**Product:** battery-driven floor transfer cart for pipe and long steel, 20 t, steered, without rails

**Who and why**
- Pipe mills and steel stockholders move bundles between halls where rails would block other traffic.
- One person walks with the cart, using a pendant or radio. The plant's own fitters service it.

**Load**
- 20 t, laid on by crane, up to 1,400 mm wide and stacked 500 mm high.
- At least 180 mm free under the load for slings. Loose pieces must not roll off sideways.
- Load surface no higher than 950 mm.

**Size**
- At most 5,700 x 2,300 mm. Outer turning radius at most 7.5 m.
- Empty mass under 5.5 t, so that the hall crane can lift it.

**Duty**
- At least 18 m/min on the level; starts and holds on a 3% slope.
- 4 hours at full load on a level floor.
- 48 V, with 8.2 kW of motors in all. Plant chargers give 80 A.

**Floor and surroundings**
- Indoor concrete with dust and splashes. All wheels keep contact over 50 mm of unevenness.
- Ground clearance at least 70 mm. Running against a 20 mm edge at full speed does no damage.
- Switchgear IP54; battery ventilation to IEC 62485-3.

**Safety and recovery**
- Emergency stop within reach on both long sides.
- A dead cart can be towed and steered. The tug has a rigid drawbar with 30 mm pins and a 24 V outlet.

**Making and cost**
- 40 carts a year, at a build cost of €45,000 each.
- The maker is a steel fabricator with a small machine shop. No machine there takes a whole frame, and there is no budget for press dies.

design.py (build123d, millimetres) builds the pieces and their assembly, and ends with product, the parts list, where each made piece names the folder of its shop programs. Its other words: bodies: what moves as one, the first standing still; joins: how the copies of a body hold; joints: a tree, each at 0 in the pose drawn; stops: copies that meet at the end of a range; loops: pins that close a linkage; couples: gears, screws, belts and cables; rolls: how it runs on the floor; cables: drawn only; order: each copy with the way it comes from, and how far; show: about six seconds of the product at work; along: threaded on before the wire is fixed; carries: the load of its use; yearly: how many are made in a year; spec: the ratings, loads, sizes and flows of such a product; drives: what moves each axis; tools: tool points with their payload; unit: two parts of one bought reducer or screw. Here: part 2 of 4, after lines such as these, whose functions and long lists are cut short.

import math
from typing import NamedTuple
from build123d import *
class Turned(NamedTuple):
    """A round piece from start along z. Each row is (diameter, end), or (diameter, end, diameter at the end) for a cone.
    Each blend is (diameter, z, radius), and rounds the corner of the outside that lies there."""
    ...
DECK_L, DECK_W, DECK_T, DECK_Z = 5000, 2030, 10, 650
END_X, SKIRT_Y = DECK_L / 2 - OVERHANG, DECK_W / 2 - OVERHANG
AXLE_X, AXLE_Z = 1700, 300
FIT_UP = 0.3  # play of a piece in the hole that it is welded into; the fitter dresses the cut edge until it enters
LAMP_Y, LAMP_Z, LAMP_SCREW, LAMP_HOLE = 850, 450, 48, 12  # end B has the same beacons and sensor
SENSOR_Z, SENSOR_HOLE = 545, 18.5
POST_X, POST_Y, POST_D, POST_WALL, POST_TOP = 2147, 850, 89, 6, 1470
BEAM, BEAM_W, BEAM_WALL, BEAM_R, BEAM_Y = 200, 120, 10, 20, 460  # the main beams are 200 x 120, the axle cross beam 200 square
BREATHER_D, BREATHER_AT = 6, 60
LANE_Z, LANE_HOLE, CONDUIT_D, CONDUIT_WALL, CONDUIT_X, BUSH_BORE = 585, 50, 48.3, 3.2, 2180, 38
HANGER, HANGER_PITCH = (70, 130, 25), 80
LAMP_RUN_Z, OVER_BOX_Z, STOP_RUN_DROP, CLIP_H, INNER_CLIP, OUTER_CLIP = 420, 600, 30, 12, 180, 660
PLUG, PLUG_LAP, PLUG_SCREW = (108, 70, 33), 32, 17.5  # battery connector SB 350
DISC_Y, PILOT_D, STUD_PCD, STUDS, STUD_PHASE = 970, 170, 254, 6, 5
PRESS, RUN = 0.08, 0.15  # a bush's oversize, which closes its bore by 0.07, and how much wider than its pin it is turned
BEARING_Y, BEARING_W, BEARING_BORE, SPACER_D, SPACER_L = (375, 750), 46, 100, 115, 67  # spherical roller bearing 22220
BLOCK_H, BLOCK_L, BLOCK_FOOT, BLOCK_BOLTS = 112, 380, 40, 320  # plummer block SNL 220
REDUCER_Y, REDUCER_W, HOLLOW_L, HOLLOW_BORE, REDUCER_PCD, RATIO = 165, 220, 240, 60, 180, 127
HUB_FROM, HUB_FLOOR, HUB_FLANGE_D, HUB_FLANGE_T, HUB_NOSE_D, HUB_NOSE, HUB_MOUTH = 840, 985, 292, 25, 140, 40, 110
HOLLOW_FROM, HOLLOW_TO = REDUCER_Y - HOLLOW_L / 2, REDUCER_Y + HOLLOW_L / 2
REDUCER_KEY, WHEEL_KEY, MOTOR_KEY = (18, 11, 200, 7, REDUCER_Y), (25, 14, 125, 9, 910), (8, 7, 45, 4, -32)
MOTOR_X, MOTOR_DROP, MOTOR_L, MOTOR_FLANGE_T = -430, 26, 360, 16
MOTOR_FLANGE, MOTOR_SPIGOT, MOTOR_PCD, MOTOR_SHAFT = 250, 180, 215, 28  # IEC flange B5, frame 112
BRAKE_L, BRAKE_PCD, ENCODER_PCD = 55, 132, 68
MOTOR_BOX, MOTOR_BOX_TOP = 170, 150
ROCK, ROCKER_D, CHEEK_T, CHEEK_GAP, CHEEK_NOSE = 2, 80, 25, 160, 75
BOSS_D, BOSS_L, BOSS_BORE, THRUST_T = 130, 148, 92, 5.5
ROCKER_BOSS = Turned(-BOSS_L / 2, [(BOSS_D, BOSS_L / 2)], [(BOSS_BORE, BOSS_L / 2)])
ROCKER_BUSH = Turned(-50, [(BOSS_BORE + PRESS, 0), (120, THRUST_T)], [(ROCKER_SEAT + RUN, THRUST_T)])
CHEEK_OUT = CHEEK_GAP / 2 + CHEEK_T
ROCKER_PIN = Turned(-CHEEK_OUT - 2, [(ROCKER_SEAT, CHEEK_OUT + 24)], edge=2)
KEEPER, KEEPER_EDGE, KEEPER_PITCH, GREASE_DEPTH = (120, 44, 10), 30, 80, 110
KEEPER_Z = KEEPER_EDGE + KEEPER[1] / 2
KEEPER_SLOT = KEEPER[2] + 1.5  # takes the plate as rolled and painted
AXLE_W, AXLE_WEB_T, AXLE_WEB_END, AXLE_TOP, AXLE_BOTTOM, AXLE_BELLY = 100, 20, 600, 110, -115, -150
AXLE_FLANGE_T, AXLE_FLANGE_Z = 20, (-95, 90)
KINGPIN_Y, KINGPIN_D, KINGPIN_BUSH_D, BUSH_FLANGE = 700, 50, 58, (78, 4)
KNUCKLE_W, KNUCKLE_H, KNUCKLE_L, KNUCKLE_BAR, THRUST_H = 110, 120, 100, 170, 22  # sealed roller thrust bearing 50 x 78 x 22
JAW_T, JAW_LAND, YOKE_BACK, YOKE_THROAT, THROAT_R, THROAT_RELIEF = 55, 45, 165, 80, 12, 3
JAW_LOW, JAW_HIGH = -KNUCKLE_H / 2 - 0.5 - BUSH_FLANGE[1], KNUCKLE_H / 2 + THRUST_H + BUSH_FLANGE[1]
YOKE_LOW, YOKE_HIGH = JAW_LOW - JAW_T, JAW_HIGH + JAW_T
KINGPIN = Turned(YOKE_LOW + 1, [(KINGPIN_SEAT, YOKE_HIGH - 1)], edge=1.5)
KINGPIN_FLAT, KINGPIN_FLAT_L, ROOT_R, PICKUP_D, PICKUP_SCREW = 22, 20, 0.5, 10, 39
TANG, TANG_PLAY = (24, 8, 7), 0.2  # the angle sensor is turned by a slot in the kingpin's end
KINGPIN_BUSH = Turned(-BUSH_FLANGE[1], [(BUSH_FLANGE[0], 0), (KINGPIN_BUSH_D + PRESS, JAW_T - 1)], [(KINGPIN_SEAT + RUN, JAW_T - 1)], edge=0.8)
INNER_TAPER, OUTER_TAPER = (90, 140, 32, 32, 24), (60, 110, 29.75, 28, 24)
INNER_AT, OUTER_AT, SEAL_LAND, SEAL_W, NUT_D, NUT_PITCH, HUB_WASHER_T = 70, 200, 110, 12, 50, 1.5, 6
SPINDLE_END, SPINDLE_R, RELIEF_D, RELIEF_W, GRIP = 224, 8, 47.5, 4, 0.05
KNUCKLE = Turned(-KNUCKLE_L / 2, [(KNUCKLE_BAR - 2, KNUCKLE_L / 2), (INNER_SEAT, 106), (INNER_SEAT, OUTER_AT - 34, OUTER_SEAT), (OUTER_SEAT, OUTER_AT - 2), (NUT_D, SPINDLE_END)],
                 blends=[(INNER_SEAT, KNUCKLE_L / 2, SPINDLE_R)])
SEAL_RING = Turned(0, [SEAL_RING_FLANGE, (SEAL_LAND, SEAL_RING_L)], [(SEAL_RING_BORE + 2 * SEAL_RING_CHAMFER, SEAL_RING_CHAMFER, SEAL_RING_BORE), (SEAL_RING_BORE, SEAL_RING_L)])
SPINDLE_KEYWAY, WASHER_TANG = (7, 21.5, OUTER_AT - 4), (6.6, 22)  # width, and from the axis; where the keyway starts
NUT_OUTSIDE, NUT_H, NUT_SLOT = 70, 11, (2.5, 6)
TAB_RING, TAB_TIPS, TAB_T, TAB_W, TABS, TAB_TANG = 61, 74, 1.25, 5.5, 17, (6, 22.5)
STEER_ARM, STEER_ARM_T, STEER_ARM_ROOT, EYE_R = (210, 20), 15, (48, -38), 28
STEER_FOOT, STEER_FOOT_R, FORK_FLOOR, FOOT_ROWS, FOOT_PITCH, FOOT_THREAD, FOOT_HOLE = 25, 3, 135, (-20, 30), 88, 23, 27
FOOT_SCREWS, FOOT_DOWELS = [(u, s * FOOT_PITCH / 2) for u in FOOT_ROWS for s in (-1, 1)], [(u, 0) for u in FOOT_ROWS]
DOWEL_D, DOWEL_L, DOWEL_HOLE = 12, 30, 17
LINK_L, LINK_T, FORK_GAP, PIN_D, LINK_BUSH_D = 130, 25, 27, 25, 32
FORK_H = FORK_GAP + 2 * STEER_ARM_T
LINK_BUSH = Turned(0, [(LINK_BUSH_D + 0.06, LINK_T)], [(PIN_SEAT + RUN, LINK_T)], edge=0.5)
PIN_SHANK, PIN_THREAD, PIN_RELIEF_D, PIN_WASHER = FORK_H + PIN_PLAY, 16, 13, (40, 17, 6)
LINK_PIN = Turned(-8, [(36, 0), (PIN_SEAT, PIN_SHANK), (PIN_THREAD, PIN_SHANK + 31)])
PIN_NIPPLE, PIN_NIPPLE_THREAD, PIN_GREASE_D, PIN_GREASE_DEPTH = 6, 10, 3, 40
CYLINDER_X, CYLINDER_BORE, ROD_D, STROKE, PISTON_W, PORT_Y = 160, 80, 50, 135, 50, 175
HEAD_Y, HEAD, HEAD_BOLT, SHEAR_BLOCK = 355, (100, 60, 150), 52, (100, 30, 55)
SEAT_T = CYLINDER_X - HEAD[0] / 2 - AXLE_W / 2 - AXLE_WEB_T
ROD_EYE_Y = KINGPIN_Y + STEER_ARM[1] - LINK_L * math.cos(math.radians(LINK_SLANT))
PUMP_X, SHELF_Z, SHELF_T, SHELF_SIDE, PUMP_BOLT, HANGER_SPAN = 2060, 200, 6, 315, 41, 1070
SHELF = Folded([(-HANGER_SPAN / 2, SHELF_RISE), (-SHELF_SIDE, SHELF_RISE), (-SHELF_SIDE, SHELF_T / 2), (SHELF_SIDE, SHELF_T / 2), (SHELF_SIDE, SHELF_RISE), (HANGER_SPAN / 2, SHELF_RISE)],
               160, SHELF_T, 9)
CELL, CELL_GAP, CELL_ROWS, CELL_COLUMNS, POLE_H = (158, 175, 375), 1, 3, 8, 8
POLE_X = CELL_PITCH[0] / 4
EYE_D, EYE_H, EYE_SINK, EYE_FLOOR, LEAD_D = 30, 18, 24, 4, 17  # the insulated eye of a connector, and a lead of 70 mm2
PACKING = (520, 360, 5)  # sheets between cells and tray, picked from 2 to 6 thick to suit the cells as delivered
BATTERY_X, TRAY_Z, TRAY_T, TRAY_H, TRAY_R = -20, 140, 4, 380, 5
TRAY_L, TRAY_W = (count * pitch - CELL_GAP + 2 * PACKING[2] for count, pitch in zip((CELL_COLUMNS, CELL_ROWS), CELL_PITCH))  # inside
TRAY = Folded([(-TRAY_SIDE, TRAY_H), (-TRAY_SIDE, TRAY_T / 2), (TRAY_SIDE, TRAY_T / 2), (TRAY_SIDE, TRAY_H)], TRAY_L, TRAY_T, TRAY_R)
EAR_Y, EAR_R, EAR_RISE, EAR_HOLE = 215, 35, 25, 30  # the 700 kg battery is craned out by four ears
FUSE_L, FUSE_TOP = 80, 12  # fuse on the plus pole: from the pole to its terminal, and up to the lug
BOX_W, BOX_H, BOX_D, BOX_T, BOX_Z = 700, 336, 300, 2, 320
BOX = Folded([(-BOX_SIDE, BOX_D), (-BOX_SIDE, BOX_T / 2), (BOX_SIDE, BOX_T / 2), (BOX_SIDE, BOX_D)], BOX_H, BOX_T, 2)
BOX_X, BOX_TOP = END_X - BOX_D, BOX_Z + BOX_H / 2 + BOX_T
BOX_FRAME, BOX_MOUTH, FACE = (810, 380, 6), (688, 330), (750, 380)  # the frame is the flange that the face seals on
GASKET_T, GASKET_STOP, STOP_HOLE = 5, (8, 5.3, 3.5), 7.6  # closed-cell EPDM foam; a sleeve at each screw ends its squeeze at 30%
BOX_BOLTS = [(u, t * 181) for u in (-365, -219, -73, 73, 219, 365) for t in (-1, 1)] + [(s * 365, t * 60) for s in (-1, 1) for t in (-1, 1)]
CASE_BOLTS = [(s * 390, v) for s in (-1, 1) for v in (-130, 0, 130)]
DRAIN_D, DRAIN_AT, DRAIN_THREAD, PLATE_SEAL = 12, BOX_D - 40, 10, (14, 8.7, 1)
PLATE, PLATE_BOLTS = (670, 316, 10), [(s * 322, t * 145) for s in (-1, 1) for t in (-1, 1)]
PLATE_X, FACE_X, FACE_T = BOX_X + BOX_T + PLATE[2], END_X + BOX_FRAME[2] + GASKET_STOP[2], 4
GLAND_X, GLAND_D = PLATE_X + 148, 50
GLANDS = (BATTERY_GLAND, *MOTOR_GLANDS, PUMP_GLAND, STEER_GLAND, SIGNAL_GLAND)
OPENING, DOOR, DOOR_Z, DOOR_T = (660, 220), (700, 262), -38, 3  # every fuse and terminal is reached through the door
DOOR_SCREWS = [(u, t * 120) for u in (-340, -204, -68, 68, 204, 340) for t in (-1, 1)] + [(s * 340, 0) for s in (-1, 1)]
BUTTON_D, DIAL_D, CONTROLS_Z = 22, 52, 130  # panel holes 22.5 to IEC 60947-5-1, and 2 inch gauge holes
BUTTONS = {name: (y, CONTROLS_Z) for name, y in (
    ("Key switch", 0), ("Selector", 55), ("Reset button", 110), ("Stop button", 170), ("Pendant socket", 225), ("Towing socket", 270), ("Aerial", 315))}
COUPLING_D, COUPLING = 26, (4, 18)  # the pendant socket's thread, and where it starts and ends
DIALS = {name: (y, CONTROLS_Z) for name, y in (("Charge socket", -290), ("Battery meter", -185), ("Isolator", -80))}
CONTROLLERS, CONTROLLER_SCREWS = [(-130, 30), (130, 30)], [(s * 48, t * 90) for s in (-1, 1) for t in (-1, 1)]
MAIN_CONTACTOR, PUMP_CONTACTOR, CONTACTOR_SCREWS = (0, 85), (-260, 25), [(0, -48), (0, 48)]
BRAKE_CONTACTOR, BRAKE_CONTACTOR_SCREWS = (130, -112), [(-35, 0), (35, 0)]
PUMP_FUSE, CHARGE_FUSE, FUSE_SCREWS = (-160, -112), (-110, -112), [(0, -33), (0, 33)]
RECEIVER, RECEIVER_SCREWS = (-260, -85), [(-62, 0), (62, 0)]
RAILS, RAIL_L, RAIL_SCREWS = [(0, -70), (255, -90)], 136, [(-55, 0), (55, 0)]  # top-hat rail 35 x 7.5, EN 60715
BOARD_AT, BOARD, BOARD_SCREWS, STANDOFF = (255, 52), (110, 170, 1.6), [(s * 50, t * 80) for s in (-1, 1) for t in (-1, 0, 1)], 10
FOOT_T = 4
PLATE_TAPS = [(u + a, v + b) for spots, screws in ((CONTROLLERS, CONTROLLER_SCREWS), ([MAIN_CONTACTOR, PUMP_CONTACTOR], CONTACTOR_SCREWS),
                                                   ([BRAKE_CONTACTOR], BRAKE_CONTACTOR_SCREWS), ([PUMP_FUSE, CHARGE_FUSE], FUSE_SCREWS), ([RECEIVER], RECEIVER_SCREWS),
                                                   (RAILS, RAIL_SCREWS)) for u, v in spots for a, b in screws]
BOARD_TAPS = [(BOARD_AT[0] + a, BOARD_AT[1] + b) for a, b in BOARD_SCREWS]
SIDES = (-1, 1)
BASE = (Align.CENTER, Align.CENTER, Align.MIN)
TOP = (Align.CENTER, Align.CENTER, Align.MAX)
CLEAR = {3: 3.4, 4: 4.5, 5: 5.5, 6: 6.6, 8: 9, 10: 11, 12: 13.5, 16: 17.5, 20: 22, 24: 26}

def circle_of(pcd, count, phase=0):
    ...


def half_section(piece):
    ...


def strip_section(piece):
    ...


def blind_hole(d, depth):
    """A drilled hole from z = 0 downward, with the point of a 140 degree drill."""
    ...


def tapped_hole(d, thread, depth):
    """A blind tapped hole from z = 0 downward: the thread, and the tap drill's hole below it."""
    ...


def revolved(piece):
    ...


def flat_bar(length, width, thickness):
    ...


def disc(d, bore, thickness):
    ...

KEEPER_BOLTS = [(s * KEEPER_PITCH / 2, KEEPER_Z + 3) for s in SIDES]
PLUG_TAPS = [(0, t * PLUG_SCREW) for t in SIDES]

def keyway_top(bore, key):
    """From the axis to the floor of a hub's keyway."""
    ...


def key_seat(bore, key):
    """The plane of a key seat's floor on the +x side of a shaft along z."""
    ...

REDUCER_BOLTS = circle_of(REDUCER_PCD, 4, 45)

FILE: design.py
def make_plummer_block():
    with BuildPart() as part:  # housing, outer ring and seals
        revolve(half_section(Turned(-80, [(150, -55), (212, 55), (150, 80)], edge=6)), Axis.Z)
        with BuildSketch():
            with Locations((0, BLOCK_H - BLOCK_FOOT / 2)):
                Rectangle(BLOCK_L, BLOCK_FOOT)
            with Locations((0, 25)):
                RectangleRounded(256, 130, 12)
        extrude(amount=55, both=True)
        Hole(SPACER_D / 2 + 0.1)
        Cylinder(80, BEARING_W + 0.2, mode=Mode.SUBTRACT)
        with Locations(Plane.XZ), GridLocations(BLOCK_BOLTS, 0, 2, 1):
            Hole(CLEAR[24] / 2)
    return part.part


def make_roller_bearing():
    with BuildPart() as part:  # inner ring, with two rows of rollers between its ribs
        revolve(half_section(Turned(-BEARING_W / 2, [(122, -20), (118, -2), (159.9, 2), (118, 20), (122, BEARING_W / 2)], [(BEARING_BORE, BEARING_W / 2)], edge=0)), Axis.Z)
        with PolarLocations(69, 18):
            Cylinder(10.9, 38)
    return part.part


GEAR_R, PINION_R = 110, 32
MOTOR_BOLTS = circle_of(MOTOR_PCD, 4, 45)
MOTOR_PLANE = Plane((MOTOR_X, 0, -MOTOR_DROP), x_dir=(0, 0, 1), z_dir=(-1, 0, 0))


def make_reducer_case():
    with BuildPart() as part:
        with BuildSketch(Plane.XZ) as outline:
            Polygon((132, 128), (-230, 128), (-300, 75), (-300, -130), (-200, -212), (132, -212), align=None)
            fillet(outline.vertices(), 24)
        extrude(amount=REDUCER_W / 2, both=True)
        with BuildSketch(Plane.XZ):
            Polygon((118, 114), (-225, 114), (-284, 68), (-284, -122), (-195, -196), (118, -196), align=None)
        extrude(amount=REDUCER_W / 2 - 30, both=True, mode=Mode.SUBTRACT)
        with BuildSketch(Plane.XZ.offset(REDUCER_W / 2), Plane.XZ.offset(-REDUCER_W / 2 + 14)):  # pockets between the ribs
            with Locations((-200, 30), (-200, -80)):
                RectangleRounded(130, 90, 20)
            with Locations((-110, -165), (40, -165)):
                RectangleRounded(130, 56, 20)
        extrude(amount=-14, mode=Mode.SUBTRACT)
        with Locations(MOTOR_PLANE):
            Cylinder(85, -MOTOR_X - 300, align=TOP)
            Cylinder(MOTOR_FLANGE / 2, 20, align=TOP)
            Cylinder(MOTOR_SPIGOT / 2, 5, align=TOP, mode=Mode.SUBTRACT)
            Cylinder(25.05, 160, align=TOP, mode=Mode.SUBTRACT)
            with Locations((0, 0, -100)):  # input bearing
                Cylinder(40.05, 20.2, mode=Mode.SUBTRACT)
            with Locations(*MOTOR_BOLTS):
                Cylinder(12 / 2, 20, align=TOP, mode=Mode.SUBTRACT)
        with Locations(Plane.XZ):
            Hole(42.55)
            with Locations(*REDUCER_BOLTS):
                Hole(16 / 2)
        with BuildSketch(Plane.YZ.offset(132)):  # oil plugs
            with Locations((0, -170), (0, 60)):
                RegularPolygon(14, 6)
        extrude(amount=8)
    return part.part


def make_reducer_output():
    half = HOLLOW_L / 2
    with BuildPart() as part:
        revolve(half_section(Turned(-half, [(85, -79.9), (100, PINION_R + 0.2), (2 * GEAR_R, 76), (100, 79.9), (85, half)], [(HOLLOW_BORE, half)])), Axis.Z)
        Box(keyway_top(HOLLOW_BORE, REDUCER_KEY), REDUCER_KEY[0], HOLLOW_L, align=(Align.MIN, Align.CENTER, Align.CENTER), mode=Mode.SUBTRACT)
    return part.part


def make_reducer_input():
    with BuildPart() as part:
        revolve(half_section(Turned(MOTOR_X + 52, [(2 * PINION_R, -310), (40, -150), (50, -110), (80, -90), (50, -6)])), Axis.Z)
        Cylinder(MOTOR_SHAFT / 2, 64, align=TOP, mode=Mode.SUBTRACT)
        Box(keyway_top(MOTOR_SHAFT, MOTOR_KEY), MOTOR_KEY[0], 64, align=(Align.MIN, Align.CENTER, Align.MAX), mode=Mode.SUBTRACT)
    return part.part


BRAKE_BOLTS, ENCODER_SCREWS = circle_of(BRAKE_PCD, 3, 60), circle_of(ENCODER_PCD, 2, 90)


def make_motor_stator():
    shell = Turned(-4, [(MOTOR_SPIGOT - 0.05, 0), (MOTOR_FLANGE, MOTOR_FLANGE_T), (176, 40), (182, 250), (176, 270), (184, 325), (176, MOTOR_L)],
                   [(30.1, 24), (158, 60), (118, 230), (158, 335), (30.1, MOTOR_L)])
    with BuildPart() as part:
        revolve(half_section(shell), Axis.Z)
        with BuildSketch(Plane.YZ.offset(82)):  # terminal box
            with Locations((0, MOTOR_BOX)):
                RectangleRounded(100, 110, 10)
        extrude(amount=MOTOR_BOX_TOP - 82)
        with Locations(*MOTOR_BOLTS):
            Hole(CLEAR[12] / 2)
        with Locations((0, 0, MOTOR_L)), Locations(*BRAKE_BOLTS):
            Cylinder(6 / 2, 20, align=TOP, mode=Mode.SUBTRACT)
    return part.part


def make_motor_rotor():
    rotor = Turned(-60, [(MOTOR_SHAFT, -4), (30, 24.1), (38, 40), (100, 60), (116, 230), (100, 255), (80, 315), (38, 334.9), (30, MOTOR_L + 4), (25, MOTOR_L + 26), (12, MOTOR_L + BRAKE_L + 26)], edge=0.5)
    with BuildPart() as part:
        revolve(half_section(rotor), Axis.Z)
        with BuildSketch(key_seat(MOTOR_SHAFT, MOTOR_KEY)):
            SlotOverall(MOTOR_KEY[2], MOTOR_KEY[0])
        extrude(amount=MOTOR_KEY[1], mode=Mode.SUBTRACT)
        with BuildSketch(Plane.XY.offset(MOTOR_L + 4)):  # drive flat for the brake disc
            with Locations((11, 0)):
                Rectangle(4, 25, align=(Align.MIN, Align.CENTER))
        extrude(amount=22, mode=Mode.SUBTRACT)
    return part.part


def make_brake_magnet():
    with BuildPart() as part:
        revolve(half_section(Turned(0, [(150, BRAKE_L)], [(45, 5.9), (116, 16.1), (45, BRAKE_L)])), Axis.Z)
        with Locations((78, 0, 38)):  # socket
            Box(16, 18, 20)
        with Locations(*BRAKE_BOLTS):
            Hole(CLEAR[6] / 2)
        with Locations((0, 0, BRAKE_L)), Locations(*ENCODER_SCREWS):
            Cylinder(4 / 2, 12, align=TOP, mode=Mode.SUBTRACT)
    return part.part


def make_brake_disc():
    with BuildPart() as part:
        revolve(half_section(Turned(4, [(44.9, 6), (114, 16), (44.9, 24)], edge=0.5)), Axis.Z)
        with BuildSketch():
            Circle(12.5)
            split(bisect_by=Plane.YZ.offset(11), keep=Keep.BOTTOM)
        extrude(amount=24, mode=Mode.SUBTRACT)
    return part.part


def make_encoder_body():
    with BuildPart() as part:
        revolve(half_section(Turned(0, [(80, 3), (54, 36)], [(20.1, 11.9), (46, 14.1), (20.1, 30)], edge=0.5)), Axis.Z)
        with Locations((30, 0, 22)):  # socket
            Box(14, 14, 14)
        with Locations(*ENCODER_SCREWS):
            Hole(CLEAR[4] / 2)
    return part.part


def make_encoder_disc():
    return revolved(Turned(1, [(20, 12), (44, 14), (20, 26)], [(12, 26)], edge=0))


# ---------------------------------------------------------------- Steering axle

def make_axle_web():
    with BuildPart() as part:
        with BuildSketch() as outline:
            Polygon((-AXLE_WEB_END, AXLE_TOP), (-AXLE_WEB_END, AXLE_BOTTOM), (-HEAD_Y - 60, AXLE_BOTTOM), (-120, AXLE_BELLY), (120, AXLE_BELLY), (HEAD_Y + 60, AXLE_BOTTOM),
                    (AXLE_WEB_END, AXLE_BOTTOM), (AXLE_WEB_END, AXLE_TOP), align=None)
            fillet([v for v in outline.vertices() if abs(v.X) == AXLE_WEB_END], 20)
            Circle((BOSS_D + FIT_UP) / 2, mode=Mode.SUBTRACT)
        extrude(amount=AXLE_WEB_T / 2, both=True)
    return part.part


AXLE_FLANGE_L = 2 * (KINGPIN_Y - YOKE_BACK)


def make_axle_flange():
    with BuildPart() as part:
        Box(AXLE_FLANGE_L, AXLE_W, AXLE_FLANGE_T)
        Hole(BREATHER_D / 2)
    return part.part


def make_rocker_boss():
    return revolved(ROCKER_BOSS)


def make_rocker_bush():
    return revolved(ROCKER_BUSH)


NIPPLE_THREAD = 14


def make_rocker_pin():
    end = ROCKER_PIN.outside[-1][1]
    with BuildPart() as part:
        revolve(half_section(ROCKER_PIN), Axis.Z)
        with Locations((KEEPER_EDGE, 0, CHEEK_OUT + KEEPER[2] / 2)):
            Box(ROCKER_D, ROCKER_D, KEEPER_SLOT, align=(Align.MIN, Align.CENTER, Align.CENTER), mode=Mode.SUBTRACT)
        with Locations((0, 0, end)):  # grease runs down the middle and out between the bushes
            add(tapped_hole(12, NIPPLE_THREAD, GREASE_DEPTH + 5), mode=Mode.SUBTRACT)
        with Locations(Plane.YZ), Locations((0, end - GREASE_DEPTH)):
            Cylinder(BREATHER_D / 2, ROCKER_D, align=BASE, mode=Mode.SUBTRACT)
    return part.part


def grease_nipple(d, flats, length):
    with BuildPart() as part:
        with BuildSketch():
            RegularPolygon(flats / 2, 6, major_radius=False)
        extrude(amount=4)
        revolve(half_section(Turned(-length, [(d, 0), (5, 8), (6.5, 12)], edge=0.6)), Axis.Z)
        Hole(1)
    return part.part


def make_keeper_plate():
    with BuildPart() as part:
        with BuildSketch():
            with Locations((0, KEEPER_Z)):
                RectangleRounded(*KEEPER[:2], 5)
            with Locations(*KEEPER_BOLTS):
                Circle(CLEAR[12] / 2, mode=Mode.SUBTRACT)
        extrude(amount=KEEPER[2])
    return part.part


def yoke_outline(stock=0):
    """The yoke seen along the cart, x outward from the kingpin; stock is left on the faces that are milled."""
    with BuildSketch(mode=Mode.PRIVATE) as outline:
        with Locations((-YOKE_BACK, (YOKE_LOW + YOKE_HIGH) / 2)):
            Rectangle(YOKE_BACK + AXLE_W / 2 + stock, YOKE_HIGH - YOKE_LOW + 2 * stock, align=(Align.MIN, Align.CENTER))
        with BuildSketch(mode=Mode.SUBTRACT) as throat:
            with Locations((-YOKE_THROAT, (JAW_LOW + JAW_HIGH) / 2)):
                Rectangle(YOKE_THROAT - JAW_LAND, JAW_HIGH - JAW_LOW + 2 * THROAT_RELIEF, align=(Align.MIN, Align.CENTER))
            fillet(throat.vertices().group_by(Axis.X)[0], THROAT_R)
            with Locations((-JAW_LAND, (JAW_LOW + JAW_HIGH) / 2)):
                Rectangle(YOKE_BACK, JAW_HIGH - JAW_LOW - 2 * stock, align=(Align.MIN, Align.CENTER))
    return outline.sketch


PICKUP_TAPS, PICKUP_THREAD, PICKUP_HOLE = [(0, s * PICKUP_SCREW) for s in SIDES], 10, 14
JAW_NIPPLES, JAW_GREASE = [Pos(0, AXLE_W / 2, z) * Rot(-90, 0, 0) for z in (JAW_LOW - JAW_T / 2, JAW_HIGH + JAW_T / 2)], 25


def make_yoke():
    with BuildPart() as part:
        with BuildSketch(Plane.XZ):
            add(yoke_outline())
        extrude(amount=AXLE_W / 2, both=True)
        with BuildSketch():  # round noses clear the hub at full lock
            Circle(AXLE_W / 2)
            Rectangle(YOKE_BACK, AXLE_W, align=(Align.MAX, Align.CENTER))
        extrude(amount=YOKE_HIGH, both=True, mode=Mode.INTERSECT)
        Hole(KINGPIN_BUSH_D / 2)
        with Locations((0, 0, YOKE_HIGH)), Locations(*PICKUP_TAPS):
            add(tapped_hole(5, PICKUP_THREAD, PICKUP_HOLE), mode=Mode.SUBTRACT)
        with Locations(*JAW_NIPPLES):
            add(tapped_hole(12, NIPPLE_THREAD, JAW_GREASE), mode=Mode.SUBTRACT)
    return part.part


def make_cylinder_seat():
    with BuildPart() as part:
        Box(HEAD[2], HEAD[1], SEAT_T, align=BASE)
        with GridLocations(2 * HEAD_BOLT, 0, 2, 1):
            Hole(16 / 2)
    return part.part


def make_shear_block():
    return flat_bar(*SHEAR_BLOCK)


ARM_FACE = Plane((-KNUCKLE_W / 2, 0, 0), x_dir=(0, 0, 1), z_dir=(-1, 0, 0))


def make_knuckle():
    width, floor, start = SPINDLE_KEYWAY
    with BuildPart() as part:  # z along the spindle, y along the kingpin
        revolve(half_section(KNUCKLE), Axis.Z)
        with Locations((0, 0, OUTER_AT - 2 + RELIEF_W / 2)):
            add(disc(NUT_D + 2, RELIEF_D, RELIEF_W).moved(Pos(0, 0, -RELIEF_W / 2)), mode=Mode.SUBTRACT)
        Box(KNUCKLE_W, KNUCKLE_H, 2 * SPINDLE_END, mode=Mode.INTERSECT)
        with Locations(Plane.XZ):
            Hole(KINGPIN_D / 2)
        with Locations(Plane.YZ):
            Cylinder(16 / 2, KNUCKLE_W, align=BASE, mode=Mode.SUBTRACT)
        with BuildSketch(Plane((floor, 0, SPINDLE_END), x_dir=(0, 0, 1), z_dir=(1, 0, 0))):
            SlotOverall(2 * (SPINDLE_END - start), width)
        extrude(amount=NUT_D, mode=Mode.SUBTRACT)
        with Locations(ARM_FACE):
            with Locations(*FOOT_SCREWS):
                add(tapped_hole(16, FOOT_THREAD, FOOT_HOLE), mode=Mode.SUBTRACT)
            with Locations(*FOOT_DOWELS):
                add(blind_hole(DOWEL_D, DOWEL_HOLE), mode=Mode.SUBTRACT)
    return part.part


def make_seal_ring():
    return revolved(SEAL_RING)


FOOT_FACE = Plane((KNUCKLE_W / 2, 0, 0), x_dir=(0, 1, 0), z_dir=(-1, 0, 0))


def steering_arm_outline(stock=0):
    """The arm seen along the kingpin, x away from it; stock is left on the foot."""
    with BuildSketch(mode=Mode.PRIVATE) as outline:
        with BuildLine():
            eye = CenterArc(STEER_ARM, EYE_R, -80, 170)
            Polyline(eye @ 1, *[(KNUCKLE_W / 2, y) for y in STEER_ARM_ROOT], eye @ 0)
        make_face()
        if stock:
            with Locations((KNUCKLE_W / 2, STEER_ARM_ROOT[1])):
                Rectangle(stock, STEER_ARM_ROOT[0] - STEER_ARM_ROOT[1], align=(Align.MAX, Align.MIN))
    return outline.sketch


def make_steering_arm():
    reach = STEER_ARM[0]
    with BuildPart() as part:
        extrude(steering_arm_outline(), KNUCKLE_H / 2, both=True)
        with BuildSketch(Plane.XZ):  # the steps down from the foot, and the fork's gap
            with Locations((KNUCKLE_W / 2 + STEER_FOOT + reach / 2, 0)), GridLocations(0, FORK_H + KNUCKLE_H, 1, 2):
                RectangleRounded(reach, KNUCKLE_H, STEER_FOOT_R)
            with Locations((FORK_FLOOR + reach / 2, 0)):
                SlotOverall(reach, FORK_GAP)
        extrude(amount=KNUCKLE_L, both=True, mode=Mode.SUBTRACT)
        with Locations(STEER_ARM):
            Hole(PIN_D / 2)
        with Locations(FOOT_FACE):
            with Locations(*FOOT_SCREWS):
                Hole(CLEAR[16] / 2)
            with Locations(*FOOT_DOWELS):
                add(blind_hole(DOWEL_D, DOWEL_HOLE), mode=Mode.SUBTRACT)
    return part.part


def make_kingpin():
    with BuildPart() as part:
        revolve(half_section(KINGPIN), Axis.Z)
        with BuildSketch(Plane.XZ):
            with Locations((KINGPIN_FLAT, 0)):
                RectangleRounded(KINGPIN_D, KINGPIN_FLAT_L, ROOT_R, align=(Align.MIN, Align.CENTER))
            with Locations((0, KINGPIN.outside[-1][1])):
                RectangleRounded(TANG[1] + TANG_PLAY, 2 * TANG[2], ROOT_R)
        extrude(amount=KINGPIN_D, both=True, mode=Mode.SUBTRACT)
    return part.part


def make_kingpin_bush():
    with BuildPart() as part:
        revolve(half_section(KINGPIN_BUSH), Axis.Z)
        with Locations(Plane.XZ), Locations((0, JAW_T / 2)):  # grease hole, in line with the jaw's nipple
            Cylinder(BREATHER_D / 2, KINGPIN_D, align=TOP, mode=Mode.SUBTRACT)
    return part.part


THRUST_D, RACE_T, ROLLER_L = BUSH_FLANGE[0], 6.5, 9


def make_thrust_washer():  # housing washer, with the cap that shuts the rollers in
    return revolved(Turned(1, [(THRUST_D, THRUST_H)], [(THRUST_D - 2, THRUST_H - RACE_T), (KINGPIN_D + 2, THRUST_H)], edge=0.3))


def make_thrust_rollers():  # shaft washer, and the row of rollers as one ring
    top, middle = THRUST_H - RACE_T - 0.05, (THRUST_D + KINGPIN_D) / 2
    return revolved(Turned(0, [(THRUST_D - 2.2, RACE_T), (middle + ROLLER_L, top)], [(KINGPIN_D + 0.2, RACE_T), (middle - ROLLER_L, top)], edge=0.6))


def taper_cone(bore, outside, total, cone, cup):
    """Inner ring and rollers, the large face at z = 0."""
    return revolved(Turned(0, [(bore + 22, total - cup), (outside - 9.1, cone, outside - 9.1 - 0.5 * (cone - total + cup))], [(bore, cone)], edge=0.8))


def taper_cup(bore, outside, total, cone, cup):
    return revolved(Turned(total - cup, [(outside, total)], [(outside - 9, total, outside - 9 - 0.5 * cup)], edge=0.8))


def make_hub_seal():
    with BuildPart() as part:
        revolve(half_section(Turned(0, [(INNER_TAPER[1], SEAL_W)], [(SEAL_LAND, SEAL_W)], edge=0.8)), Axis.Z)
        with Locations((0, 0, 3)):
            add(disc(INNER_TAPER[1] - 8, SEAL_LAND + 8, SEAL_W), mode=Mode.SUBTRACT)
    return part.part


def tanged_ring(d, tang):
    """A washer for the spindle's end, with a tang in its keyway."""
    with BuildSketch(mode=Mode.PRIVATE) as outline:
        Circle(d / 2)
        Circle((NUT_D + 0.5) / 2, mode=Mode.SUBTRACT)
        with Locations((tang[1], 0)):
            Rectangle(5, tang[0], align=(Align.MIN, Align.CENTER))
    return outline.sketch


def make_hub_washer():
    with BuildPart() as part:
        extrude(tanged_ring(78, WASHER_TANG), HUB_WASHER_T)
    return part.part


def make_tab_washer():
    floor = NUT_OUTSIDE / 2 - NUT_SLOT[0]
    with BuildPart() as part:  # the free tabs are drawn flat
        with BuildSketch():
            add(tanged_ring(TAB_RING, TAB_TANG))
            with PolarLocations(TAB_TIPS / 2, TABS):
                Rectangle((TAB_TIPS - TAB_RING) / 2 + 1, TAB_W, align=(Align.MAX, Align.CENTER))
            with Locations((floor, 0)):
                Rectangle(TAB_W, TAB_W, align=(Align.MIN, Align.CENTER), mode=Mode.SUBTRACT)
        extrude(amount=TAB_T)
        with Locations((floor, 0, 0)):  # one tab is bent up into a slot of the nut
            Box(TAB_T, TAB_W, TAB_TIPS / 2 - floor + TAB_T, align=(Align.MIN, Align.CENTER, Align.MIN))
    return part.part


def make_hub_nut():
    with BuildPart() as part:
        revolve(half_section(Turned(0, [(NUT_OUTSIDE, NUT_H)], [(NUT_D, NUT_H)])), Axis.Z)
        with PolarLocations(NUT_OUTSIDE / 2, 4):
            Box(2 * NUT_SLOT[0], NUT_SLOT[1], NUT_H, align=BASE, mode=Mode.SUBTRACT)
    return part.part


def make_steering_link():
    with BuildPart() as part:
        with BuildSketch():
            SlotCenterToCenter(LINK_L, 2 * EYE_R)
            with GridLocations(LINK_L, 0, 2, 1):
                Circle(LINK_BUSH_D / 2, mode=Mode.SUBTRACT)
        extrude(amount=LINK_T / 2, both=True)
    return part.part


def make_link_bush():
    return revolved(LINK_BUSH)


def make_link_pin():
    with BuildPart() as part:
        revolve(half_section(LINK_PIN), Axis.Z)
        with Locations((0, 0, PIN_SHANK)):
            add(disc(PIN_THREAD + 2, PIN_RELIEF_D, RELIEF_W), mode=Mode.SUBTRACT)
        with Locations(Pos(0, 0, LINK_PIN.start) * Rot(180, 0, 0)):  # grease runs in from the head and out in the middle of the bush
            add(tapped_hole(PIN_NIPPLE, PIN_NIPPLE_THREAD, PIN_GREASE_DEPTH), mode=Mode.SUBTRACT)
        with Locations(Plane.YZ), Locations((0, FORK_H / 2)):
            Hole(PIN_GREASE_D / 2)
    return part.part


PORT_TOP = 75


def make_cylinder_barrel():
    with BuildPart() as part:
        with Locations(Plane.XZ):
            Cylinder(CYLINDER_BORE / 2 + 7.5, 2 * HEAD_Y)
        with GridLocations(0, 2 * HEAD_Y, 1, 2):
            Box(*HEAD)
        with BuildSketch():  # G3/8 ports with their hose ends
            with GridLocations(0, 2 * PORT_Y, 1, 2):
                RegularPolygon(12, 6, major_radius=False)
        extrude(amount=PORT_TOP)
        with Locations(Plane.XZ):
            Hole(ROD_D / 2 + 0.05)
            Cylinder(CYLINDER_BORE / 2, 2 * STROKE + PISTON_W, mode=Mode.SUBTRACT)
        with Locations(Plane.YZ), GridLocations(2 * HEAD_Y, 2 * HEAD_BOLT, 2, 2):
            Hole(CLEAR[16] / 2)
    return part.part


def make_cylinder_rod():
    with BuildPart() as part:
        with Locations(Plane.XZ):
            Cylinder(ROD_D / 2, 2 * (ROD_EYE_Y - 50))
            Cylinder(CYLINDER_BORE / 2 - 0.05, PISTON_W)
        with BuildSketch():  # a fork at each end
            with Locations((0, ROD_EYE_Y - 30)):
                Rectangle(2 * EYE_R, 60)
            with Locations((0, ROD_EYE_Y)):
                Circle(EYE_R)
            mirror(about=Plane.XZ)
        extrude(amount=FORK_H / 2, both=True)
        with GridLocations(0, 2 * ROD_EYE_Y, 1, 2):
            Box(80, 76, FORK_GAP, mode=Mode.SUBTRACT)
            Hole(PIN_D / 2)
    return part.part

def make_angle_sensor_body():
    with BuildPart() as part:
        with BuildSketch():
            SlotOverall(2 * PICKUP_SCREW + 16, 30, rotation=90)
            Circle(32)
        extrude(amount=FOOT_T)
        Cylinder(22, 32, align=BASE)
        with Locations((-26, 0, 20)):  # socket
            Box(16, 14, 14)
        Cylinder(PICKUP_D / 2 + 0.05, 20, align=BASE, mode=Mode.SUBTRACT)
        with Locations((0, 0, 20)):
            Cylinder(10.05, 6.1, mode=Mode.SUBTRACT)
        with Locations(*PICKUP_TAPS):
            Hole(CLEAR[5] / 2)
    return part.part


def make_angle_sensor_shaft():
    with BuildPart() as part:
        revolve(half_section(Turned(-2, [(PICKUP_D - 2, 0), (PICKUP_D, 17), (20, 23)], edge=0.5)), Axis.Z)
        with Locations((0, 0, -0.5)):
            Box(*TANG, align=TOP)
    return part.part


SHELF_BOLTS = [(s * (BEAM_Y + t * HANGER_PITCH / 2), 0) for s in SIDES for t in SIDES]
PUMP_BOLTS = [(0, s * PUMP_BOLT) for s in SIDES]


def make_pump_shelf():
    with BuildPart() as part:
        extrude(strip_section(SHELF), SHELF.width / 2, both=True)
        with Locations(*SHELF_BOLTS):
            Hole(CLEAR[16] / 2)
        with Locations(*PUMP_BOLTS):
            Hole(CLEAR[10] / 2)
    return part.part


COIL_Z, HOSE_END = 215, (18, 44, 180)


def make_power_unit():
    with BuildPart() as part:  # x runs across the cart: motor, manifold with valve, tank
        Box(70, 120, 150, align=BASE)
        with Locations(Plane((0, 0, 95), x_dir=(0, 1, 0), z_dir=(1, 0, 0))):
            add(revolved(Turned(-215, [(60, -200), (114, -50), (100, 35), (130, 50), (176, 300)], edge=5)))
        with Locations((0, 0, 150)):
            Box(70, 46, 90, align=BASE)
        with Locations(Plane.YZ), Locations((0, COIL_Z)):
            Cylinder(21, 210)
        with Locations((220, 30, 160)):  # filler with dipstick, under a service lid
            Cylinder(20, 50, align=BASE)
        with Locations((15, 85, 20)):  # hand pump with its lever socket, and bypass cock, under the same lid
            Box(70, 50, 90, align=BASE)
        with Locations((35, 92, 110)):
            Cylinder(11, 60, align=BASE)
            Cylinder(8, 60, align=BASE, mode=Mode.SUBTRACT)
        with Locations((5, 92, 110)):
            Cylinder(5, 30, align=BASE)
        with Locations((5, 92, 140)):
            Box(8, 34, 12, align=BASE)
        with Locations(*[(-170, s * 20, 140) for s in SIDES]):  # motor terminals
            Cylinder(8, 30, align=BASE)
        with BuildSketch(Plane.XY.offset(150)):  # hose ends
            with Locations(*[(s * HOSE_END[0], HOSE_END[1]) for s in SIDES]):
                RegularPolygon(12, 6, major_radius=False)
        extrude(amount=30)
        with Locations(*PUMP_BOLTS):
            Cylinder(10 / 2, 22, align=BASE, mode=Mode.SUBTRACT)
    return part.part


# ---------------------------------------------------------------- Battery

def make_battery_tray():
    with BuildPart() as part:
        extrude(strip_section(TRAY), TRAY.width / 2, both=True)
    return part.part


def make_battery_end():
    ears = [(s * EAR_Y, TRAY_H + EAR_RISE) for s in SIDES]
    with BuildPart() as part:
        with BuildSketch():
            RectangleRounded(TRAY_W + 2 * TRAY_T, TRAY_H, TRAY_R + TRAY_T, align=(Align.CENTER, Align.MIN))
            with Locations(*ears):
                Rectangle(2 * EAR_R, EAR_RISE, align=(Align.CENTER, Align.MAX))
                Circle(EAR_R)
                Circle(EAR_HOLE / 2, mode=Mode.SUBTRACT)
        extrude(amount=TRAY_T)
    return part.part


def make_packing_sheet():
    return flat_bar(*PACKING)


def make_cell():
    with BuildPart() as part:
        with BuildSketch():
            RectangleRounded(*CELL[:2], 6)
        extrude(amount=CELL[2])
        fillet(part.faces().sort_by(Axis.Z)[0].edges(), 5.5)
        with Locations((0, 0, CELL[2])):
            Cylinder(13, 16, align=BASE)  # valve
            with GridLocations(2 * POLE_X, 0, 2, 1):
                Cylinder(14, POLE_H, align=BASE)
        with Locations((0, 0, CELL[2] + POLE_H)), GridLocations(2 * POLE_X, 0, 2, 1):
            Cylinder(10 / 2, 22, align=TOP, mode=Mode.SUBTRACT)
    return part.part


def connector(pitch):
    """Two eyes on a length of flexible cable, which lies in a slack bow."""
    end = pitch / 2 - EYE_SINK / 2 - 2
    with BuildPart() as part:
        with BuildLine(Plane.XY.offset(EYE_H / 2)) as bow:
            ThreePointArc((-end, 0), (0, pitch / 40), (end, 0))
        with BuildSketch(Plane(bow.line @ 0, z_dir=bow.line % 0)):
            Circle(EYE_H / 2 - 2)
        sweep()
        with GridLocations(pitch, 0, 2, 1):
            Cylinder(EYE_D / 2, EYE_H, align=BASE)
        with Locations((0, 0, EYE_H)), GridLocations(pitch, 0, 2, 1):
            CounterBoreHole(CLEAR[10] / 2, EYE_SINK / 2, EYE_H - EYE_FLOOR)
    return part.part


LUG_REACH = 48


def make_cable_lug():
    with BuildPart() as part:
        Cylinder(EYE_D / 2, EYE_H, align=BASE)
        with Locations(Plane.YZ), Locations((0, EYE_H / 2)):
            Cylinder(LEAD_D / 2, LUG_REACH, align=BASE)
        with Locations((0, 0, EYE_H)):
            CounterBoreHole(CLEAR[10] / 2, EYE_SINK / 2, EYE_H - EYE_FLOOR)
    return part.part


def make_pole_bolt():
    with BuildPart() as part:  # the head is moulded over, and seals in the eye
        Cylinder(10 / 2, 20, align=TOP)
        Cylinder(EYE_SINK / 2 - 0.1, EYE_H - EYE_FLOOR, align=BASE)
        with BuildSketch():
            RegularPolygon(10, 6, major_radius=False)
        extrude(amount=EYE_H + 4)
    return part.part


def make_pole_fuse():
    with BuildPart() as part:  # an eye on the pole, the shrouded cartridge, and a terminal that stands on the cell's lid
        Cylinder(EYE_D / 2, EYE_H, align=BASE)
        with Locations((FUSE_L / 2, 0)):
            Box(FUSE_L, 20, FUSE_TOP, align=BASE)
            Box(FUSE_L - EYE_D - 2, 26, 26, align=BASE)
        with Locations((FUSE_L, 0, FUSE_TOP)):
            Cylinder(EYE_D / 2, FUSE_TOP + POLE_H, align=TOP)
            Cylinder(10 / 2, 18, align=TOP, mode=Mode.SUBTRACT)
        with Locations((0, 0, EYE_H)):
            CounterBoreHole(CLEAR[10] / 2, EYE_SINK / 2, EYE_H - EYE_FLOOR)
    return part.part


def make_battery_socket():
    with BuildPart() as part:
        Box(*PLUG, align=BASE)
        with Locations(*PLUG_TAPS):
            Hole(CLEAR[6] / 2)
    return part.part


def make_battery_plug():
    length, width, height = PLUG
    with BuildPart() as part:  # what stands out of the socket
        with Locations((PLUG_LAP / 2 - length, 0)):
            Box(length - PLUG_LAP, width, height, align=BASE)
        with Locations((-length, 0, height)):  # grip
            Box(14, width, 12, align=BASE)
    return part.part


def make_conduit_bush():
    return revolved(Turned(-15, [(CONDUIT_D - 2 * CONDUIT_WALL + PRESS, 0), (CONDUIT_D, 4)], [(BUSH_BORE, 4)], edge=0.6))  # without its barbs


def make_cable_clip():
    with BuildPart() as part:
        Box(26, 26, 2, align=BASE)
        Box(10, 14, CLIP_H + 7, align=BASE)
        with Locations(Plane.YZ), Locations((0, CLIP_H)):
            Hole(4)
    return part.part


# ---------------------------------------------------------------- Control box

def make_box_body():
    with BuildPart() as part:
        extrude(strip_section(BOX), BOX.width / 2, both=True)
        with Locations(*PLATE_BOLTS):
            Hole(CLEAR[8] / 2)
    return part.part


def box_lid(thread_d, holes):
    with BuildPart() as part:
        with BuildSketch() as outline:
            Rectangle(BOX_W, BOX_D, align=(Align.CENTER, Align.MIN))
            fillet(outline.vertices().group_by(Axis.Y)[0], BOX.radius + BOX_T)
            with Locations(*holes):
                Circle(thread_d / 2 + 0.25, mode=Mode.SUBTRACT)
        extrude(amount=BOX_T)
    return part.part


def make_box_floor():
    return box_lid(DRAIN_D, [(0, DRAIN_AT)])


def make_box_roof():
    return box_lid(GLAND_D, [(-y, GLAND_X - BOX_X) for y in GLANDS])


def make_box_frame():
    with BuildPart() as part:
        with BuildSketch():
            RectangleRounded(*BOX_FRAME[:2], 5)
            RectangleRounded(*BOX_MOUTH, 5, mode=Mode.SUBTRACT)
            for d, spots in ((CLEAR[8], CASE_BOLTS), (5, BOX_BOLTS)):
                with Locations(*spots):
                    Circle(d / 2, mode=Mode.SUBTRACT)
        extrude(amount=BOX_FRAME[2])
    return part.part


FACE_TAPS = [(u, DOOR_Z + v) for u, v in DOOR_SCREWS]


def make_box_face():
    with BuildPart() as part:
        with BuildSketch():
            RectangleRounded(*FACE, 8)
            with Locations((0, DOOR_Z)):
                RectangleRounded(*OPENING, 10, mode=Mode.SUBTRACT)
            for d, spots in ((BUTTON_D + 0.5, BUTTONS.values()), (DIAL_D + 0.5, DIALS.values()), (CLEAR[5], BOX_BOLTS), (5, FACE_TAPS)):
                with Locations(*spots):
                    Circle(d / 2, mode=Mode.SUBTRACT)
        extrude(amount=FACE_T)
    return part.part


def make_box_door():
    with BuildPart() as part:
        with BuildSketch():
            RectangleRounded(*DOOR, 8)
            with Locations(*DOOR_SCREWS):
                Circle(CLEAR[5] / 2, mode=Mode.SUBTRACT)
        extrude(amount=DOOR_T)
    return part.part


def gasket(outside, inside, screws):
    with BuildPart() as part:  # drawn at its free thickness
        with BuildSketch():
            RectangleRounded(*outside, 8)
            RectangleRounded(*inside, 10, mode=Mode.SUBTRACT)
            with Locations(*screws):
                Circle(STOP_HOLE / 2, mode=Mode.SUBTRACT)
        extrude(amount=GASKET_T)
    return part.part


def make_face_gasket():
    return gasket(FACE, BOX_MOUTH, BOX_BOLTS)


def make_door_gasket():
    return gasket(DOOR, OPENING, DOOR_SCREWS)


def make_drain_plug():
    with BuildPart() as part:
        with BuildSketch():
            RegularPolygon(8.5, 6, major_radius=False)
        extrude(amount=7)
        Cylinder(DRAIN_D / 2, DRAIN_THREAD, align=TOP)
        with Locations((0, 0, 4)):  # the membrane lies under the cap
            Hole(2.5, DRAIN_THREAD + 4)
    return part.part


def make_mounting_plate():
    with BuildPart() as part:  # also the controllers' heat spreader
        with BuildSketch():
            RectangleRounded(*PLATE[:2], 6)
            for d, spots in ((CLEAR[8], PLATE_BOLTS), (5, PLATE_TAPS), (3, BOARD_TAPS)):
                with Locations(*spots):
                    Circle(d / 2, mode=Mode.SUBTRACT)
        extrude(amount=PLATE[2])
    return part.part


def make_relay_board():
    with BuildPart() as part:
        with BuildSketch():
            RectangleRounded(*BOARD[:2], 2)
            with Locations(*BOARD_SCREWS):
                Circle(3.2 / 2, mode=Mode.SUBTRACT)
        extrude(amount=BOARD[2])
    return part.part


def make_standoff():
    with BuildPart() as part:
        with BuildSketch():
            RegularPolygon(2.75, 6, major_radius=False)
        extrude(amount=STANDOFF)
        Cylinder(3 / 2, 6, align=TOP)
        with Locations((0, 0, STANDOFF)):
            Cylinder(3 / 2, 7, align=TOP, mode=Mode.SUBTRACT)
    return part.part


def footed(foot, body, screws, terminals, stud=(5, 10)):
    """A bought unit: a foot with screw holes, a body on it, and terminals on top."""
    with BuildPart() as part:
        with BuildSketch():
            RectangleRounded(*foot, 4)
            with Locations(*screws):
                Circle(CLEAR[5] / 2, mode=Mode.SUBTRACT)
        extrude(amount=FOOT_T)
        with BuildSketch():
            RectangleRounded(*body[:2], 6)
        extrude(amount=body[2])
        with Locations((0, 0, body[2])), Locations(*terminals):
            Cylinder(*stud, align=BASE)
    return part.part


CONTROLLER_H, CONTACTOR_H, BRAKE_CONTACTOR_H, FUSE_H, RECEIVER_H, STUD_H = 60, 70, 58, 25, 55, 10
CONTROLLER_PINS = {"A1": (-7, 45), "A2": (7, 15), "field": (-32, 0), "encoder": (32, 30), "B+": (0, -18), "B-": (0, -58), "logic": (35, -60), "key": (-35, -60)}
CONTACTOR_PINS = {"in": (-14, 16), "out": (14, -16), "coil": (-16, -24), "mirror": (16, 24)}
BRAKE_CONTACTOR_PINS = {"in": (-14, -12), "out": (-14, 12), "coil": (14, 12), "mirror": (14, -12)}
FUSE_PINS = {"in": (0, 15), "out": (0, -15)}
RECEIVER_PINS = {"data": (30, 0), "stop": (-30, 0), "aerial": (0, 22)}


def make_motor_controller():
    return footed((114, 198), (108, 160, CONTROLLER_H), CONTROLLER_SCREWS, CONTROLLER_PINS.values(), (8, STUD_H))


def make_contactor():
    return footed((46, 110), (56, 74, CONTACTOR_H), CONTACTOR_SCREWS, CONTACTOR_PINS.values(), (7, STUD_H))


def make_brake_contactor():
    return footed((84, 44), (58, 45, BRAKE_CONTACTOR_H), BRAKE_CONTACTOR_SCREWS, BRAKE_CONTACTOR_PINS.values(), (6, STUD_H))


def make_strip_fuse():
    return footed((30, 80), (30, 52, FUSE_H), FUSE_SCREWS, FUSE_PINS.values(), (6, STUD_H))


def make_radio_receiver():
    return footed((138, 70), (106, 76, RECEIVER_H), RECEIVER_SCREWS, RECEIVER_PINS.values(), (6, STUD_H))


RAIL_W, RAIL_H = 35, 7.5


def make_din_rail():
    with BuildPart() as part:
        with BuildSketch(Plane.YZ):
            Polygon((0, 0), (13.5, 0), (13.5, RAIL_H - 1), (RAIL_W / 2, RAIL_H - 1), (RAIL_W / 2, RAIL_H), (12.5, RAIL_H), (12.5, 1), (0, 1), align=None)
            mirror(about=Plane.YZ)
        extrude(amount=RAIL_L / 2, both=True)
        with Locations(*RAIL_SCREWS):
            Hole(CLEAR[5] / 2)
    return part.part


def railed(width, height, depth, ways):
    """A bought unit that clips over the rail's lips, with a row of terminals at top and bottom."""
    with BuildPart() as part:
        with Locations((0, 0, RAIL_H)):
            Box(width, height, depth - 12, align=BASE)
            Box(width, height / 2, depth, align=BASE)
        with BuildSketch(Plane.YZ):
            Polygon((RAIL_W / 2, RAIL_H), (RAIL_W / 2, RAIL_H - 1), (RAIL_W / 2 - 0.6, RAIL_H - 1), (RAIL_W / 2 + 0.6, 2), (RAIL_W / 2 + 1.5, 2), (RAIL_W / 2 + 1.5, RAIL_H), align=None)
            mirror(about=Plane.YZ)
        extrude(amount=width / 2, both=True)
        with Locations((0, 0, RAIL_H + depth - 12)), GridLocations(width / ways, 0.75 * height, ways, 2):
            Box(width / ways - 1.5, 10, 4, align=BASE)
    return part.part


PLC_SIZE, CONVERTER_SIZE, SAFETY_SIZE, BREAKER_SIZE, TERMINALS_SIZE = (90, 100, 81, 9), (40, 125, 113, 3), (22.5, 99, 114, 3), (36, 82, 70, 2), (62, 56, 48, 12)
PLC_AT, CONVERTER_AT = (RAILS[0][0] + 22, RAILS[0][1]), (RAILS[0][0] - 46, RAILS[0][1])
SAFETY_AT, BREAKER_AT, TERMINALS_AT = ((RAILS[1][0] + u, RAILS[1][1]) for u in (-54, -22, 30))


def make_gland():
    with BuildPart() as part:
        with BuildSketch():
            RegularPolygon(29, 6, major_radius=False)
        extrude(amount=8)
        revolve(half_section(Turned(-12, [(GLAND_D, 0), (56, 22)], edge=1.5)), Axis.Z)
        Hole(BUSH_BORE / 2)
    return part.part


def ring_nut(d, flats, height):
    with BuildPart() as part:
        with BuildSketch():
            RegularPolygon(flats / 2, 6, major_radius=False)
            Circle(d / 2, mode=Mode.SUBTRACT)
        extrude(amount=height)
    return part.part


BUTTON_BACK, DIAL_BACK = 45, 70


def panel_unit(barrel, back, head, grip=None):
    """A bought panel unit: its threaded barrel goes through the panel, its head stands on z = 0."""
    with BuildPart() as part:
        revolve(half_section(Turned(-back, [(barrel, 0), *head])), Axis.Z)
        if grip:
            with Locations((0, 0, head[-1][1])):
                Box(*grip, align=BASE)
    return part.part


def make_stop_button():
    return panel_unit(BUTTON_D, BUTTON_BACK, [(30, 10), (20, 20), (40, 28), (40, 34, 28)])


def make_key_switch():
    return panel_unit(BUTTON_D, BUTTON_BACK, [(30, 10), (18, 14)], (2.5, 20, 22))


def make_selector():
    return panel_unit(BUTTON_D, BUTTON_BACK, [(30, 10), (18, 14)], (2.5, 26, 22))


def make_reset_button():
    return panel_unit(BUTTON_D, BUTTON_BACK, [(30, 10), (22, 14)])


def make_pendant_socket():
    return panel_unit(BUTTON_D, BUTTON_BACK, [(32, COUPLING[0]), (COUPLING_D, COUPLING[1])])


def make_bridging_plug():
    return revolved(Turned(COUPLING[0], [(34, 22), (26, 40)], [(COUPLING_D, COUPLING[1])]))


def make_towing_socket():
    return panel_unit(BUTTON_D, BUTTON_BACK, [(32, 4), (28, 14)])


def make_aerial():
    return panel_unit(BUTTON_D, BUTTON_BACK, [(36, 6), (32, 34, 24)])


def make_isolator():
    return panel_unit(DIAL_D, DIAL_BACK, [(68, 10), (40, 18)], (14, 56, 18))


def make_battery_meter():
    return panel_unit(DIAL_D, DIAL_BACK, [(60, 6)])


def make_charge_socket():
    return panel_unit(DIAL_D, DIAL_BACK, [(66, 5), (58, 22)])


# ---------------------------------------------------------------- Beacons and sensors

LAMP_BASE_T = 10


def make_beacon_base():
    with BuildPart() as part:
        with BuildSketch() as outline:
            Polygon((34, 30), (9, 55), (-9, 55), (-34, 30), (-34, -30), (-9, -55), (9, -55), (34, -30), align=None)
            fillet(outline.vertices(), 6)
            with GridLocations(0, 2 * LAMP_SCREW, 1, 2):
                Circle(CLEAR[4] / 2, mode=Mode.SUBTRACT)
        extrude(amount=LAMP_BASE_T)
    return part.part


def make_beacon_lens():
    with BuildPart() as part:
        for z, width, height in ((0, 62, 84), (26, 58, 80), (46, 34, 46)):
            with BuildSketch(Plane.XY.offset(LAMP_BASE_T + z)) as section:
                Rectangle(width, height)
                chamfer(section.vertices(), width / 4)
        loft(ruled=True)
    return part.part


SENSOR_BACK = 30


def make_obstacle_sensor():
    with BuildPart() as part:
        revolve(half_section(Turned(-SENSOR_BACK, [(18, 4), (21, 42)], edge=0.6)), Axis.Z)
        with BuildSketch():
            RegularPolygon(12, 6, major_radius=False)
        extrude(amount=4)
    return part.part


# ---------------------------------------------------------------- Standard fasteners

def hexagon_bolt(d, length):
    flats, head = {5: (8, 3.5), 8: (13, 5.3), 10: (16, 6.4), 12: (18, 7.5), 16: (24, 10), 20: (30, 12.5), 24: (36, 15)}[d]
    with BuildPart() as part:
        with BuildSketch():
            RegularPolygon(flats / 2, 6, major_radius=False)
        extrude(amount=head)
        Cylinder(d / 2, length, align=TOP)
    return part.part


def socket_screw(d, length, head, height, countersunk=False):
    with BuildPart() as part:
        Cylinder(d / 2, length, align=TOP)
        if countersunk:
            Cone(d / 2, head / 2, height, align=TOP)
        elif height:
            Cylinder(head / 2, height, align=BASE)
        with BuildSketch(Plane.XY.offset(0 if countersunk else height)):
            RegularPolygon(0.3 * d, 6, major_radius=False)
        extrude(amount=-0.4 * d, mode=Mode.SUBTRACT)
    return part.part


def standard(name):
    """A standard fastener by its name."""
    norm, size = name.split()
    d, length = ([int(v) for v in size[1:].split("x")] + [0])[:2]
    if norm == "ISO4017":
        return hexagon_bolt(d, length)
    if norm == "ISO4035":
        return ring_nut(d, 1.5 * d, d / 2)
    if norm in ("ISO4032", "ISO7040"):
        flats, height = {8: (13, 6.8), 10: (16, 8.4), 16: (24, 14.8), 20: (30, 18)}[d]
        return ring_nut(d, flats, height + (0.3 * d if norm == "ISO7040" else 0))
    head = {"ISO4762": (1.5 * d + (d < 12), d), "ISO7045": (2 * d - 0.4 * (d != 4), 0.77 * d), "ISO7380": (1.9 * d, 0.55 * d), "ISO10642": (2.24 * d, 0.62 * d), "ISO4026": (d, 0)}[norm]
    return socket_screw(d, length, *head, countersunk=norm == "ISO10642")


# Screws and nuts that have no wedge-locking washer, locking ring or jam nut go in with medium thread locker.
FASTENERS = {
    "Lid screw": "ISO10642 M8x20", "Hatch plug": "ISO4026 M12x10", "Beacon screw": "ISO7045 M4x16", "Hood screw": "ISO7380 M5x10", "Block bolt": "ISO4017 M24x70",
    "Shaft bolt": "ISO4017 M20x50", "Cap screw": "ISO4017 M10x25", "Arm bolt": "ISO4017 M16x40", "Torque bolt": "ISO4017 M20x240", "Torque nut": "ISO7040 M20",
    "Motor bolt": "ISO4017 M12x35", "Brake screw": "ISO4762 M6x70", "Encoder screw": "ISO4762 M4x10", "Keeper bolt": "ISO4017 M12x30", "Kingpin screw": "ISO4026 M16x45",
    "Jam nut": "ISO4035 M16", "Wheel stud": "ISO4017 M20x80", "Wheel nut": "ISO4032 M20", "Pin nut": "ISO7040 M16", "Cylinder bolt": "ISO4017 M16x130",
    "Angle sensor screw": "ISO4762 M5x12", "Hanger bolt": "ISO4017 M16x30", "Pump bolt": "ISO4017 M10x25",
    "Plug screw": "ISO4762 M6x40", "Plate bolt": "ISO4017 M8x25", "Plate nut": "ISO4032 M8", "Unit screw": "ISO4762 M5x12", "Rail screw": "ISO7380 M5x10",
    "Board screw": "ISO7045 M3x6", "Case bolt": "ISO4017 M8x16", "Panel bolt": "ISO4017 M5x12", "Steering screw": "ISO4762 M16x45",
}

# ---------------------------------------------------------------- Where each copy stands


def at(x, y, z, way=(0, 0, 1), side=None):
    """A place with its z axis along way and its x axis along side."""
    return Location(Plane((x, y, z), x_dir=side or ((0, 1, 0) if way[0] else (1, 0, 0)), z_dir=way))


def on(places, spots, z=0):
    return [place * Pos(x, y, z) for place in places for x, y in spots]


def along(places, z, turn=0, flip=False):
    return [place * Pos(0, 0, z) * Rot(0, 0, turn) * Rot(180 * flip, 0, 0) for place in places]


def across(x, y=0, z=0):
    """A plate that stands across the cart, its thickness toward +x."""
    return at(x, y, z, (1, 0, 0))


def lengthwise(x, y, z):
    """A plate that stands along the cart, its thickness toward -y."""
    return at(x, y, z, (0, -1, 0))


UP, DOWN, FORE, AFT = (0, 0, 1), (0, 0, -1), (-1, 0, 0), (1, 0, 0)
ends = [at(s * END_X, 0, 0, (s, 0, 0), (0, s, 0)) for s in SIDES]
beacons = on(ends, [(s * LAMP_Y, LAMP_Z) for s in SIDES])
sensors = on(ends, [(0, SENSOR_Z)])
posts = [Pos(s * POST_X, t * POST_Y, DECK_Z) * Rot(0, 0, 90 - 90 * s) for s in SIDES for t in SIDES]
shafts = [at(-AXLE_X, 0, AXLE_Z, (0, s, 0)) * Rot(0, 0, STUD_PHASE) for s in SIDES]
shaft_ends = [shaft * place for shaft in shafts for place in (at(0, 0, HOLLOW_FROM, DOWN), Pos(0, 0, HUB_FLOOR))]
